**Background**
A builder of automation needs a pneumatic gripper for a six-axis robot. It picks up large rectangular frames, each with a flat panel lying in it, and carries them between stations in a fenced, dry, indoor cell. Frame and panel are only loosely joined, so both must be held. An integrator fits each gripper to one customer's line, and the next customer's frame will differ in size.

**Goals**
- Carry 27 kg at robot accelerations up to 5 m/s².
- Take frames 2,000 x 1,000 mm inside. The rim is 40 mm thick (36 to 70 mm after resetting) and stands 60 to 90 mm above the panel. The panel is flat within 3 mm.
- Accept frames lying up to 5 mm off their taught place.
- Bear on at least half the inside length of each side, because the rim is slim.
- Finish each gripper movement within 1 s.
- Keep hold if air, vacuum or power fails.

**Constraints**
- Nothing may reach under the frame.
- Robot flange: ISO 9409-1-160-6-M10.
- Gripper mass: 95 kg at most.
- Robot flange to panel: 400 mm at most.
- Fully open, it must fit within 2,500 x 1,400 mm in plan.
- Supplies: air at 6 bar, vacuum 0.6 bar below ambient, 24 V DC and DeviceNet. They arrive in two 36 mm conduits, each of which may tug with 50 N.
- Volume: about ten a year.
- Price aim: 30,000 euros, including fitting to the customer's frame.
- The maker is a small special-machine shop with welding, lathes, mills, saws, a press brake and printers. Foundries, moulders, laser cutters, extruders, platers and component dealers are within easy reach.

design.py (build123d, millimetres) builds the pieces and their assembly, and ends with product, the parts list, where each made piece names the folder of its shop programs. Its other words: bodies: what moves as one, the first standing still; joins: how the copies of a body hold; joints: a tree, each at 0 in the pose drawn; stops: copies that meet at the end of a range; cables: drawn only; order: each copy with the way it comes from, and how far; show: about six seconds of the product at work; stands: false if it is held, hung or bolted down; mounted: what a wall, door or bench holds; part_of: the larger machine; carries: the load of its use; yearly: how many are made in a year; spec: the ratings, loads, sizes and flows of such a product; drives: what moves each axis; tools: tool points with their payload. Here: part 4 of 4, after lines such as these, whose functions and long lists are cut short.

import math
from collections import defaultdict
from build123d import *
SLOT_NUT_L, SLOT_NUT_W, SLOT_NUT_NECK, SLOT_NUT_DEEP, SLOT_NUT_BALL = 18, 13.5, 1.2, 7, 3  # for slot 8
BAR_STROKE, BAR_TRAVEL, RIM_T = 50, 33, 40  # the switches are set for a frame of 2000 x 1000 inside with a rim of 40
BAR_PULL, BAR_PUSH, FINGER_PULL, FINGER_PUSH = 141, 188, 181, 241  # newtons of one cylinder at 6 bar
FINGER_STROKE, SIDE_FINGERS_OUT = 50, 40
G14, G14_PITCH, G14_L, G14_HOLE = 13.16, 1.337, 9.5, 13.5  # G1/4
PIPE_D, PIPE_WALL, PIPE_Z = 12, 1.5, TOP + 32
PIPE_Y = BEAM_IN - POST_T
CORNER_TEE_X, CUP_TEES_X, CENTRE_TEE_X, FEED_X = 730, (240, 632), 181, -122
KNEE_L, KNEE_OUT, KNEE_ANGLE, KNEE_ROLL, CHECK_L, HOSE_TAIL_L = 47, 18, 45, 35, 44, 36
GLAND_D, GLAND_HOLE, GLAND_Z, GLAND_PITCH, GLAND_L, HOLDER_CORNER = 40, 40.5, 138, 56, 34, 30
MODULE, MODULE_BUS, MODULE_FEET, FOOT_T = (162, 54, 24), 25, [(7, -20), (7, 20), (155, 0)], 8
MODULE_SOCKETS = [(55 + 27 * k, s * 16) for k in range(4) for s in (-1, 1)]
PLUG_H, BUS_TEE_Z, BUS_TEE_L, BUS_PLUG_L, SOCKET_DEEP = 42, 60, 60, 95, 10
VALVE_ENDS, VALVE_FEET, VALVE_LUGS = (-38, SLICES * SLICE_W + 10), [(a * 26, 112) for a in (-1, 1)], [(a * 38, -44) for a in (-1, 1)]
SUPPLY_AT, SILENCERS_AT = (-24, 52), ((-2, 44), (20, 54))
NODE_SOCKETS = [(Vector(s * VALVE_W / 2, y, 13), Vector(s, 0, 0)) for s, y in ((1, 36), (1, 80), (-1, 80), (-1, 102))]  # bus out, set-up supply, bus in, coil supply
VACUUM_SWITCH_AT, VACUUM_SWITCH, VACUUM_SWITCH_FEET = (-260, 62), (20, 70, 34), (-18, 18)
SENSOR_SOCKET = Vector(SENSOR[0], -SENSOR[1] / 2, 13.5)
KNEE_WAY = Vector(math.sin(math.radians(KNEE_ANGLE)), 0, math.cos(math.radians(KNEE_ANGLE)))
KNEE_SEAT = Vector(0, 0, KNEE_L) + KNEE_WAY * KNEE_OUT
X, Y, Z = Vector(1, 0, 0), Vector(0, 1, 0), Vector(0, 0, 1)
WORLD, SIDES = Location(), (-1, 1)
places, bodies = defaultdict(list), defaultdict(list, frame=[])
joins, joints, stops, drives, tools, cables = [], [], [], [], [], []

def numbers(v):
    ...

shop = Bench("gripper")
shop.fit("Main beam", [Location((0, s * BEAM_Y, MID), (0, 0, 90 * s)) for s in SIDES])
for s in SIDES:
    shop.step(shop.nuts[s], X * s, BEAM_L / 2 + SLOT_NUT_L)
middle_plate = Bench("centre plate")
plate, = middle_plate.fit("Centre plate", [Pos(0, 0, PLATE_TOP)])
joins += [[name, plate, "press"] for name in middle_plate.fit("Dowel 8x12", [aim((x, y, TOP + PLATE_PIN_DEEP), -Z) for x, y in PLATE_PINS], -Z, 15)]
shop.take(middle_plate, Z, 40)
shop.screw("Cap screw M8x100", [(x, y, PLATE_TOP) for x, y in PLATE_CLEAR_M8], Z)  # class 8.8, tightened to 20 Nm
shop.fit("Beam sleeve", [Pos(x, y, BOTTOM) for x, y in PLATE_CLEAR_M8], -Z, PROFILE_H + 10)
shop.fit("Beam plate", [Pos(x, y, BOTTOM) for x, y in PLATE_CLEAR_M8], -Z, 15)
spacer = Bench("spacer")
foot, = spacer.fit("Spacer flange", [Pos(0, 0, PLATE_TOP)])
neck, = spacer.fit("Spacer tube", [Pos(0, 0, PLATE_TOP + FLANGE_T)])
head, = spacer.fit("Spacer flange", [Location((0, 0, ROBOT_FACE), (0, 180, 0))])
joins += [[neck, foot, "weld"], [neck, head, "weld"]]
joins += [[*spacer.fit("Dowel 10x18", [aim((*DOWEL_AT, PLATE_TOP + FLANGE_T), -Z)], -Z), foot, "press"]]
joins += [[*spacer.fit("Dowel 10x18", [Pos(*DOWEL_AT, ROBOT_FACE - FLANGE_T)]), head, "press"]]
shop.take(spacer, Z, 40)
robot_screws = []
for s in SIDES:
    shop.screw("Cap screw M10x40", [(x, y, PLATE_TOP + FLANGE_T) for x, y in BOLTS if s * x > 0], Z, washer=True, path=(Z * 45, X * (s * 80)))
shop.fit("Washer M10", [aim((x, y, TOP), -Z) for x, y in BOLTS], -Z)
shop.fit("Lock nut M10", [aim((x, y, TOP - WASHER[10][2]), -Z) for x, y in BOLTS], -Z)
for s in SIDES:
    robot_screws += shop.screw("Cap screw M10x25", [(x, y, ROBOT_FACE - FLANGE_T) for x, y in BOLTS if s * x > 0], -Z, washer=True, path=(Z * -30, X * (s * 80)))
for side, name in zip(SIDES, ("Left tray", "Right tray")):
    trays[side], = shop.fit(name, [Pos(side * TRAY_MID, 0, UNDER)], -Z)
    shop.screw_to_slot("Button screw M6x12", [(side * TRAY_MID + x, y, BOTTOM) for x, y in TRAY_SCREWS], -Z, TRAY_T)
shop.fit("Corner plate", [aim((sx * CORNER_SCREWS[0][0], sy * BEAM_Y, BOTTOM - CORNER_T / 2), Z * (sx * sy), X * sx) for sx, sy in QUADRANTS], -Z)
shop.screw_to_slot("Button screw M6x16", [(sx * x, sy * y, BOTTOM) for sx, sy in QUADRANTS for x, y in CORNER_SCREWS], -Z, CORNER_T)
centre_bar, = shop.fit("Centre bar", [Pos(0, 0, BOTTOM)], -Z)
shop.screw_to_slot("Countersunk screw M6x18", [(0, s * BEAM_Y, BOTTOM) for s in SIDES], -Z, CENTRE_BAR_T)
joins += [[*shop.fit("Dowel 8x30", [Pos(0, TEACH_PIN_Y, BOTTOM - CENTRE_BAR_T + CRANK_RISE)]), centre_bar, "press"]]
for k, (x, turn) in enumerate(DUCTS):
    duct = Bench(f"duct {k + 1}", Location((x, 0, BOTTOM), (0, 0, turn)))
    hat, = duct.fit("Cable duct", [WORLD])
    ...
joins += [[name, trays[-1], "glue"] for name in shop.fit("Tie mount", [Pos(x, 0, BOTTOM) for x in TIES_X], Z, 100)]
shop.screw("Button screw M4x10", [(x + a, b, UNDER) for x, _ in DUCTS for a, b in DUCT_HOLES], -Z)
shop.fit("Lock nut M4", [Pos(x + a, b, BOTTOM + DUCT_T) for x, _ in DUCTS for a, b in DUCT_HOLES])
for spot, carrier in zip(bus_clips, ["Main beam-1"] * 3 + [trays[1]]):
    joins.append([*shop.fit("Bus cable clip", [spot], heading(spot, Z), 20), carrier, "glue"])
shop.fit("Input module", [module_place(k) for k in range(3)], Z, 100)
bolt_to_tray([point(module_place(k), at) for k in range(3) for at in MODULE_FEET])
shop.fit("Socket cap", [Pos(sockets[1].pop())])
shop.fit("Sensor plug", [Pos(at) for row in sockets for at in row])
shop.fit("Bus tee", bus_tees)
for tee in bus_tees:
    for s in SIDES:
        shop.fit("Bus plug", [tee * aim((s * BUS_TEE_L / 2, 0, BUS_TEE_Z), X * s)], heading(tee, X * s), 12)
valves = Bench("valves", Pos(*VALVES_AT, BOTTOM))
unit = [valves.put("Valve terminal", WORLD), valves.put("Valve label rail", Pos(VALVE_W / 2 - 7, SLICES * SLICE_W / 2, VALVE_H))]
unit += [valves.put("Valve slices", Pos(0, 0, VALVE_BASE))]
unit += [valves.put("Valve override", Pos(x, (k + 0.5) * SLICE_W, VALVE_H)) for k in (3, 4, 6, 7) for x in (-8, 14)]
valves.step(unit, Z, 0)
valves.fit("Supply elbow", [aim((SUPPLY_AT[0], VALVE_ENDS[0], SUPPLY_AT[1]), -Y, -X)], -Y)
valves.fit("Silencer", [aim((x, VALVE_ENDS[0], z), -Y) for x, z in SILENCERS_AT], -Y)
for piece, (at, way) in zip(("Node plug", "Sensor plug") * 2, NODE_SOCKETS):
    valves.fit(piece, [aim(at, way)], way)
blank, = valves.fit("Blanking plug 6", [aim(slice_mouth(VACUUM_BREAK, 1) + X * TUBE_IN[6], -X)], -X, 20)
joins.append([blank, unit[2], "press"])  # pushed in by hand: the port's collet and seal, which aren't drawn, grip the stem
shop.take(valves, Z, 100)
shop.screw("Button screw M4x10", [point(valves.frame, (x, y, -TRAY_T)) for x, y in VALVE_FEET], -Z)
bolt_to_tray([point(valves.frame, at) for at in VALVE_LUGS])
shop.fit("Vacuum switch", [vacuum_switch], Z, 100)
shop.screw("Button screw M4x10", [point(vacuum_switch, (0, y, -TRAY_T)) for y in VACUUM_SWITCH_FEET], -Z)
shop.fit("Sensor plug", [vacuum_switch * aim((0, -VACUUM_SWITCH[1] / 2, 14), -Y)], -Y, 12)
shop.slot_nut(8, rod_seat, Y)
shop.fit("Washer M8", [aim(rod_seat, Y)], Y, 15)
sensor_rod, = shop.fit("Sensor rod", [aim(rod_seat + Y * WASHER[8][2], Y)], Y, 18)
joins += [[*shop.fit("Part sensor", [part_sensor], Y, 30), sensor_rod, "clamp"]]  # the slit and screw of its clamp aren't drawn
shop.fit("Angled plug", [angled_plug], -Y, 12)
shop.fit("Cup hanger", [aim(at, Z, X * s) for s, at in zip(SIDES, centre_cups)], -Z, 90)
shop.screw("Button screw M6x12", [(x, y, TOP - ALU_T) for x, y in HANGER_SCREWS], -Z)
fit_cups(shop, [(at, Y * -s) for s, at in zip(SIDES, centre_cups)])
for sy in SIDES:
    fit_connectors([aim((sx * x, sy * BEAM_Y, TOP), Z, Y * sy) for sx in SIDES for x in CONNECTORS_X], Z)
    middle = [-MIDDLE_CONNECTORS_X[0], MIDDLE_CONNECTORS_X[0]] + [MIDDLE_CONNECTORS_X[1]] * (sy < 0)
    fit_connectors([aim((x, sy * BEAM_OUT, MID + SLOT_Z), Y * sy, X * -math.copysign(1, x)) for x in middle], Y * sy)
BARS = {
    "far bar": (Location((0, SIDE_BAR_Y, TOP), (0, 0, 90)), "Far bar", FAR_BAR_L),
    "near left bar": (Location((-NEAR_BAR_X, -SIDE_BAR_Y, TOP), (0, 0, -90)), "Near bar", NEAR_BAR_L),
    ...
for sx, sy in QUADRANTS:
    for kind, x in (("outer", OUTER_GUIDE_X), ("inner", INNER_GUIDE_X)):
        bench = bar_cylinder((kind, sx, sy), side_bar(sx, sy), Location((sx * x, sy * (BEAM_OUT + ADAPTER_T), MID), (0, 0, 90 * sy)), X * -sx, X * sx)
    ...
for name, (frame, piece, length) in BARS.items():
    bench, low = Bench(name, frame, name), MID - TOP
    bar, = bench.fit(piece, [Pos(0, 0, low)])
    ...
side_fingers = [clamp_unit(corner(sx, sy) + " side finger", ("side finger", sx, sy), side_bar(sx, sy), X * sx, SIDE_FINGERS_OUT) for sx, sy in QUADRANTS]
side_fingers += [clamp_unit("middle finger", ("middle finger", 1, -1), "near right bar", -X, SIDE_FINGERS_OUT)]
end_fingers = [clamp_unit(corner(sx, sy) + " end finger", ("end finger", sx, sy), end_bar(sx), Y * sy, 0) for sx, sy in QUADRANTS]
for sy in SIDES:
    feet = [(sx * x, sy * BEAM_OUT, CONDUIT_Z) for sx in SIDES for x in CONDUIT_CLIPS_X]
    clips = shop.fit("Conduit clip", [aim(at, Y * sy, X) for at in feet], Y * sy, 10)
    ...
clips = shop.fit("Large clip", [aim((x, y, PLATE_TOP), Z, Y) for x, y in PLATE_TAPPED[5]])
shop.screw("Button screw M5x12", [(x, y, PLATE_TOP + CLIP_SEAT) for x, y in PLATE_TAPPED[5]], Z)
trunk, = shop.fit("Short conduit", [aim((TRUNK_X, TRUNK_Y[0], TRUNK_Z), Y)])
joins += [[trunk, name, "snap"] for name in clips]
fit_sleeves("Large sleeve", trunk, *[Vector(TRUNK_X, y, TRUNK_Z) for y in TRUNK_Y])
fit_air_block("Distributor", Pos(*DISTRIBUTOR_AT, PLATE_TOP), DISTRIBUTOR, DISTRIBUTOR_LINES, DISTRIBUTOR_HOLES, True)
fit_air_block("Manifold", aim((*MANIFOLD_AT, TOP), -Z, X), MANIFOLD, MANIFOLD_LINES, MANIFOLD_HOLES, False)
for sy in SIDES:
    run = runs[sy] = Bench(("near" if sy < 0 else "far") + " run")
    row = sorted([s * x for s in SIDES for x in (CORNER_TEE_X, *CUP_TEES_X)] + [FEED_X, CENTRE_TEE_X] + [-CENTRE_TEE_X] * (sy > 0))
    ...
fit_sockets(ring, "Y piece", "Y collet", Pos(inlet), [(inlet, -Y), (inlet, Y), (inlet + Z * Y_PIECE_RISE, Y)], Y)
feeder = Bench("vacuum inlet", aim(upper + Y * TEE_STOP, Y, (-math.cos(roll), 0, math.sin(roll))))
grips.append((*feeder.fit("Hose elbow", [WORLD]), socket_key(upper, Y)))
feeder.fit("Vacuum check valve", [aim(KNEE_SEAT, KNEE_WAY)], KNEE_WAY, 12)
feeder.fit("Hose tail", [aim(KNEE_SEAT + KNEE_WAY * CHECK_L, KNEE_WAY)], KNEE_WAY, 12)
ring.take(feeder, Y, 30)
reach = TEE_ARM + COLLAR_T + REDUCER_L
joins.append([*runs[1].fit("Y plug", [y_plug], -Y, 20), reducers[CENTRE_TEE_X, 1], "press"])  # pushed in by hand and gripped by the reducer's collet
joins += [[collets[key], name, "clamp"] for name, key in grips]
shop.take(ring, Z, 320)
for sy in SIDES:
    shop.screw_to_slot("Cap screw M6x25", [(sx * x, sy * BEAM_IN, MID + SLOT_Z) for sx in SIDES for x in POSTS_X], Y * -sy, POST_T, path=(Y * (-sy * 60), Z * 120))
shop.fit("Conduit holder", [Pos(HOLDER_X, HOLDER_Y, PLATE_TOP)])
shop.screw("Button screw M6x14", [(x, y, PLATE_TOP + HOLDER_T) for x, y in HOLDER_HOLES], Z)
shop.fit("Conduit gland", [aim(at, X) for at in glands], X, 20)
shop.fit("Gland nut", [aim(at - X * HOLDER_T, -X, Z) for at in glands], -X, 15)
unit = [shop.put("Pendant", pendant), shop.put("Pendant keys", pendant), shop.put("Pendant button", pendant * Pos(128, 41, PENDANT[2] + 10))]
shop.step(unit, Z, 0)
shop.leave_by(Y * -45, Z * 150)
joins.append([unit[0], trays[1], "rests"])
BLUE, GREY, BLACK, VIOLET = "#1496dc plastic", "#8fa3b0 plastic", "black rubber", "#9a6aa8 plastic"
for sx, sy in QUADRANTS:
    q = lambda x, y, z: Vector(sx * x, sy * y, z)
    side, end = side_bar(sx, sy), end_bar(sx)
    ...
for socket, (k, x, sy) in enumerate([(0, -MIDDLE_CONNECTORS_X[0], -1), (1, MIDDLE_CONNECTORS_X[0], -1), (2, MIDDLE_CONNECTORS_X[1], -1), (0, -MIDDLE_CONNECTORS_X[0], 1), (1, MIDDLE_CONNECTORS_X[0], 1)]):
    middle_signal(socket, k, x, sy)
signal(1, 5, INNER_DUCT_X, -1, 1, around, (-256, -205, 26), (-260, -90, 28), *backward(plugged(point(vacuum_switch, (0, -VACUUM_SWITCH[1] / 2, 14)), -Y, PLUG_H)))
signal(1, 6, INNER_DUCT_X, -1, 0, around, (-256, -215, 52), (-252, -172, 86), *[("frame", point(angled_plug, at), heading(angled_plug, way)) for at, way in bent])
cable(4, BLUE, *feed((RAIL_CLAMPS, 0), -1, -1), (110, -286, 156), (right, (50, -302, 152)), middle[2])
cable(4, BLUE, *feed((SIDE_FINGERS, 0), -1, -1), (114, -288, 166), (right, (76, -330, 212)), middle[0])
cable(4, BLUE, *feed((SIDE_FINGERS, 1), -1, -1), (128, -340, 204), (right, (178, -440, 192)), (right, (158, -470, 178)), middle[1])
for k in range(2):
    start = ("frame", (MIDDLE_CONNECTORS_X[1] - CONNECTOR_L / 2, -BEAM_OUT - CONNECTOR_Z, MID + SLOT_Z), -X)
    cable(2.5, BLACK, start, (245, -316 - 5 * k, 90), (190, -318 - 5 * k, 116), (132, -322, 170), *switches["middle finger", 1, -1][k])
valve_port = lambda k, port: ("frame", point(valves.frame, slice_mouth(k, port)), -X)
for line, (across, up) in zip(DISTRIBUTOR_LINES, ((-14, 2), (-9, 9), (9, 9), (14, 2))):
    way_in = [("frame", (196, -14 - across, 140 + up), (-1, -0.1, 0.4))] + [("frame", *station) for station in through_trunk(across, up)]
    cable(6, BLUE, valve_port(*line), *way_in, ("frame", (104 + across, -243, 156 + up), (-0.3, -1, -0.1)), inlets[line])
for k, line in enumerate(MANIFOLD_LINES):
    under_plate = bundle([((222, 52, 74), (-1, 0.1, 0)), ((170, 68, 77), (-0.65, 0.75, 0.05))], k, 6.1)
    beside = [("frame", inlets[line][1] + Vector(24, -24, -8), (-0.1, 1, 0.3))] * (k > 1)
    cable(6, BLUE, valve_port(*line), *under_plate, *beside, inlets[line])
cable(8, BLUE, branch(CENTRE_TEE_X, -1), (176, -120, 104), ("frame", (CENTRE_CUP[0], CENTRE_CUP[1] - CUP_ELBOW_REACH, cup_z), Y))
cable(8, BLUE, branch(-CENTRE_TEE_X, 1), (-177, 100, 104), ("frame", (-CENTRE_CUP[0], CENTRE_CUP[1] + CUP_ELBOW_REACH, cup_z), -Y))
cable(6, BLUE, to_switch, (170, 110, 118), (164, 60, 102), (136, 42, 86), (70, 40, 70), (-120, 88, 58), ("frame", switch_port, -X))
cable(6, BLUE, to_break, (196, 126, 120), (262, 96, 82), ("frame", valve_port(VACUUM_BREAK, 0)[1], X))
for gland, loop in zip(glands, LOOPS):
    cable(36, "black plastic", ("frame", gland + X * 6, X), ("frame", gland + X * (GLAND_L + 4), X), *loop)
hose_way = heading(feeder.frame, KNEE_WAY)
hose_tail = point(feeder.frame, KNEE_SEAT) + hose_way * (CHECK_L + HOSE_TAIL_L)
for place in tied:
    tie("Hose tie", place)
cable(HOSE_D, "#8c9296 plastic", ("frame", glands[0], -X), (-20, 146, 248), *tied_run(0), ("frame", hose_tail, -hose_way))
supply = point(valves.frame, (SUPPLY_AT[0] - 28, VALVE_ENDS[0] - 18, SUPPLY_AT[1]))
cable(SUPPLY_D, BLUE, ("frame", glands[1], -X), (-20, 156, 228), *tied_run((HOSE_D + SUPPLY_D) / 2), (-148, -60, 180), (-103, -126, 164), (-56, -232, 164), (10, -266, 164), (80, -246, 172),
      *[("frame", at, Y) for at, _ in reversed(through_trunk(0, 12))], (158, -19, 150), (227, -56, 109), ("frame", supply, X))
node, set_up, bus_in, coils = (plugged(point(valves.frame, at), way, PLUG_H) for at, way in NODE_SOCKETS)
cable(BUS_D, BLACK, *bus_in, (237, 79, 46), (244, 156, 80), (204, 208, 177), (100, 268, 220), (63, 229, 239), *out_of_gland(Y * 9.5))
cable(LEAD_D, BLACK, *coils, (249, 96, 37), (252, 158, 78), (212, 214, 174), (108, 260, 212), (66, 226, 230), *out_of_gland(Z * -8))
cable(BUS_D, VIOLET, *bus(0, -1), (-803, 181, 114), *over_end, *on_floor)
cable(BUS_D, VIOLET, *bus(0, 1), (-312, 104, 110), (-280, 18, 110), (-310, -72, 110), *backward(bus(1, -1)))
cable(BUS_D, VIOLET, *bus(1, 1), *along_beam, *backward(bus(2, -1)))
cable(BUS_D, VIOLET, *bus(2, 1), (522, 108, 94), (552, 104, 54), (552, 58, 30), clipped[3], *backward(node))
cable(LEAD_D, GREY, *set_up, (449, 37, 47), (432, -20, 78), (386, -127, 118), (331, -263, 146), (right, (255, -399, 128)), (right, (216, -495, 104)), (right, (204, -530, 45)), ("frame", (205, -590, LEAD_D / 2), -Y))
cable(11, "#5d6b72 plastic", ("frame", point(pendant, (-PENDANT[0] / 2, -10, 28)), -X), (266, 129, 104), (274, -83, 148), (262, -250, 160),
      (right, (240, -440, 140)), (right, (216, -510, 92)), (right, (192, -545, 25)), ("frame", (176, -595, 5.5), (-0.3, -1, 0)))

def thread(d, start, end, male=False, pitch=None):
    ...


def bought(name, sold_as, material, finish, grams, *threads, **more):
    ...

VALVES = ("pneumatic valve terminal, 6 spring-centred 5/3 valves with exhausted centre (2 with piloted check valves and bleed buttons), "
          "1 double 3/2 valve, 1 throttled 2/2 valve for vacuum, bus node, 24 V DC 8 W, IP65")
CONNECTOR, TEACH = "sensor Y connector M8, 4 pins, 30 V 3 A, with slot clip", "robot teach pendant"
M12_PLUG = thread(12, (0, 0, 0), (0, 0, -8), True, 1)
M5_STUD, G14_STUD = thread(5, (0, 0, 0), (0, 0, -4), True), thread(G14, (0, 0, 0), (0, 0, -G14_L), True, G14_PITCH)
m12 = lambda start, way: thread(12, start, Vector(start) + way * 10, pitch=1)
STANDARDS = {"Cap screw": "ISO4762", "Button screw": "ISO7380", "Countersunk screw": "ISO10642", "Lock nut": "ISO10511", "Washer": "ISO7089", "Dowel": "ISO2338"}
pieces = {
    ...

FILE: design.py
    **bought("Y plug", "push-in Y fitting, 8 mm stem, two 6 mm tubes, 10 bar and vacuum", "PBT", "black plastic", 7),
    **bought("Hose elbow", "45 degree elbow, 12 mm stem, G1/4 male", "brass", "brass", 60, thread(G14, KNEE_SEAT, KNEE_SEAT + KNEE_WAY * G14_L, True, G14_PITCH)),
    **bought("Vacuum check valve", "non-return valve for vacuum, G1/4 female at both ends, soft seat, opens at 0.03 bar", "brass", "brass", 80,
             *[thread(G14, (0, 0, z), (0, 0, z + s * (G14_L + 1)), False, G14_PITCH) for z, s in ((0, 1), (CHECK_L, -1))]),
    **bought("Hose tail", "hose tail G1/4 with ferrule for 20 mm vacuum hose", "brass", "brass", 90, G14_STUD),
    **{k: v for d in (4, 6) for k, v in bought(f"Port fitting {d}", f"push-in pneumatic fitting M5, {d} mm tube, straight, round with inner hexagon, 10 bar", "brass", "nickel", d - 1, M5_STUD).items()},
    **bought("Screw plug", "screw plug M5 with sealing ring, 10 bar", "brass", "nickel", 1.5, M5_STUD),
    **bought("Blanking plug 6", "blanking plug for a 6 mm push-in port, 10 bar", "PBT", "black plastic", 1),
    **bought("Conduit sleeve", "end sleeve for 25 mm conduit, soft, push-on", "PVC", "#a4adb8 plastic", 3, flexible=True),
    **bought("Large sleeve", "end sleeve for 40 mm conduit, soft, push-on", "PVC", "#a4adb8 plastic", 5, flexible=True),
    **bought("Conduit clip", "conduit clip 25 mm", "PA6", "#dfe2e6 plastic", 4),
    **bought("Large clip", "conduit clip 40 mm", "PA6", "#dfe2e6 plastic", 8),
    **bought("Conduit gland", "conduit gland M40 for 36 mm corrugated conduit", "PA6", "black plastic", 32, thread(GLAND_D, (0, 0, 0), (0, 0, -13), True, 1.5)),
    **bought("Gland nut", "lock nut M40 x 1.5", "PA6", "black plastic", 6, thread(GLAND_D, (0, 0, 0), (0, 0, 7), False, 1.5)),
    **bought("End cap", "end cap for profile 40 x 80, with ribbed pegs", "PA6", "black plastic", 11),
    **bought("Valve terminal", VALVES, "aluminium", "#b9bcc0 paint", 700, *[thread(4, (x, y, 0), (x, y, 10)) for x, y in VALVE_FEET], *[m12(at, -way) for at, way in NODE_SOCKETS],
             *[thread(G14, (x, VALVE_ENDS[0], z), (x, VALVE_ENDS[0] + 12, z), False, G14_PITCH) for x, z in (SUPPLY_AT, *SILENCERS_AT)]),
    **bought("Valve slices", VALVES, "PA6", "black plastic", 680),
    **bought("Valve override", VALVES, "POM", BLUE, 1),
    **bought("Valve label rail", VALVES, "PC", "white plastic", 5),
    **bought("Silencer", "sintered silencer G1/4", "bronze", "#d9a24a paint", 20, G14_STUD),
    **bought("Input module", "fieldbus input module, 16 inputs on 8 M12 sockets, 24 V DC 3 W, IP67", "PA6", "#aeb2b0 plastic", 240,
             *[m12((x, y, MODULE[2]), -Z) for x, y in [(MODULE_BUS, 0), *MODULE_SOCKETS]]),
    **bought("Sensor plug", "plug M12, A-coded, 4 pins, 30 V 4 A, moulded on its cable", "TPU", "black plastic", 12, M12_PLUG),
    **bought("Node plug", "fieldbus plug M12, A-coded, 5 pins, 30 V 4 A, shielded, moulded on its cable", "TPU", GREY, 22, M12_PLUG),
    **bought("Window grommet", "oval rubber grommet for a 60 x 22 slot, 1.5 mm panel", "rubber EPDM", "black rubber", 3),
    **bought("Edge strip", "edge protection strip for 1.5 mm sheet, self-gripping, cut to length", "PVC", "#c3c7cf plastic", 2),
    **bought("Tie mount", "self-adhesive cable tie mount 19 x 19, with cable tie 4.8 x 200", "PA6", "white plastic", 3),
    **{k: v for name in ("Bundle tie", "Hose tie") for k, v in bought(name, "cable tie 4.8 x 200", "PA6", "white plastic", 1, flexible=True).items()},
    **bought("Bus cable clip", "self-adhesive cable clip 25 x 12 for an 8 mm cable", "PA6", "white plastic", 1),
    **bought("Socket cap", "blanking cap M12", "PA6", "black plastic", 2, M12_PLUG),
    **bought("Bus tee", "fieldbus tee M12, A-coded, 5 pins, 30 V 4 A", "TPU", "#f0b414 plastic", 55, M12_PLUG, *[m12((s * BUS_TEE_L / 2, 0, BUS_TEE_Z), X * -s) for s in SIDES]),
    **bought("Bus plug", "fieldbus plug M12, A-coded, 5 pins, 30 V 4 A, shielded", "PA6", "black plastic", 45, M12_PLUG),
    **bought("Switch connector", CONNECTOR, "PA6", "black plastic", 6),
    **bought("Coupling nut", CONNECTOR, "brass", "nickel", 3),
    **bought("Vacuum switch", "vacuum sensor, 0 to -1 bar, 6 mm push-in port, 24 V DC PNP", "PA6", "black plastic", 50, m12((0, -VACUUM_SWITCH[1] / 2, 14), Y), *[thread(4, (0, y, 0), (0, y, 10)) for y in VACUUM_SWITCH_FEET]),
    **bought("Part sensor", "optical distance sensor with clamp for a 12 mm rod, 24 V DC PNP", "PA6", "black plastic", 220, m12(SENSOR_SOCKET, Y)),
    **bought("Angled plug", "angled plug M12, A-coded, 4 pins, 30 V 4 A, moulded on its cable", "TPU", "#e8641e plastic", 16, M12_PLUG),
    **bought("Pendant", TEACH, "ABS", "#4f7384 plastic", 1100, prop=True),
    **bought("Pendant keys", TEACH, "ABS", "#d8d6c8 plastic", 40, prop=True),
    **bought("Pendant button", TEACH, "ABS", "#d02838 plastic", 5, prop=True),
    **{k: v for d in (5, 6, 8) for k, v in bought(f"Slot nut M{d}", f"T-slot nut with spring ball for profile, slot 8, M{d}, steel", "mild steel", "zinc steel", 10, thread(d, (0, 0, SLOT_NUT_NECK), (0, 0, -SLOT_NUT_DEEP))).items()},
    **{name: {"bought": f"{standard} {name.split()[-1]}", "finish": "steel" if kind == "Dowel" else "zinc steel"} for name in places for kind, standard in STANDARDS.items() if name.startswith(kind)},
}
pieces["Cap screw M10x25"]["hosted"] = True  # into the robot's flange

spread, home = {name: BAR_STROKE for name in BARS}, {name: 0 for name in BARS}
fingers_open = {**{name: FINGER_STROKE - SIDE_FINGERS_OUT for name in side_fingers}, **{name: FINGER_STROKE for name in end_fingers}}

product = {
    "name": "Pneumatic frame gripper",
    "yearly": 10,
    "part_of": "six-axis industrial robot",
    "stands": False,
    "mounted": [head, *robot_screws],
    "pieces": pieces,
    "bodies": dict(bodies),
    "joins": joins,
    "joints": joints,
    "stops": stops,
    "drives": drives,
    "tools": tools,
    "cables": cables,
    "carries": [{"on": [f"Cup fitting-{k + 1}" for k in range(len(places["Cup fitting"]))], "newtons": 270}],  # payload
    "order": shop.steps,
    # The work is 2000 x 1000 inside. Its rim is 40 thick (36 to 70 with the switches reset) and stands 60 to 90 over its panel.
    # Pick: with bars in and fingers open the robot lowers until the cups are 5 over the panel. The bars spread, centre the work and are vented;
    # the robot sets the cups down; vacuum on; the bars press again, the fingers close, and the rail clamps lock.
    # Release: clamps and fingers open, the bars are vented, the vacuum is broken; the robot lifts 15, draws the bars in and leaves.
    # A rim over 45 passes the open fingers only with the bars out: the robot then lowers and lifts the whole way with them vented.
    "show": [
        {"move": fingers_open, "seconds": 0.7},
        {"move": {name: BAR_STROKE for name in BARS if "end" not in name}, "seconds": 0.8},
        {"move": spread, "seconds": 0.8},
        {"move": {**{name: -SIDE_FINGERS_OUT for name in side_fingers}, **{name: 0 for name in end_fingers}}, "seconds": 1.2},
        {"move": fingers_open, "seconds": 1},
        {"move": home, "seconds": 0.9},
        {"move": {name: 0 for name in side_fingers + end_fingers}, "seconds": 0.6},
    ],
    "spec": {
        "grams": 72000,
        "volts": 24,
        "loads": [{"on": "Jaw pad-1", "newtons": FINGER_PULL, "way": [0, -1, 0]}, {"in": "Guided cylinder-1", "bar": 6}, {"in": "Twin cylinder-1", "bar": 6}],
        "flows": [{"of": "air", "bar": 0.6, "in": numbers(hose_tail - hose_way * 5), "out": [CORNER_TEE_X + reach - 5, PIPE_Y, PIPE_Z], "bore": 5}],  # the pressure is below ambient
        "mates": [[head, "PCD 160"]],
    },
}
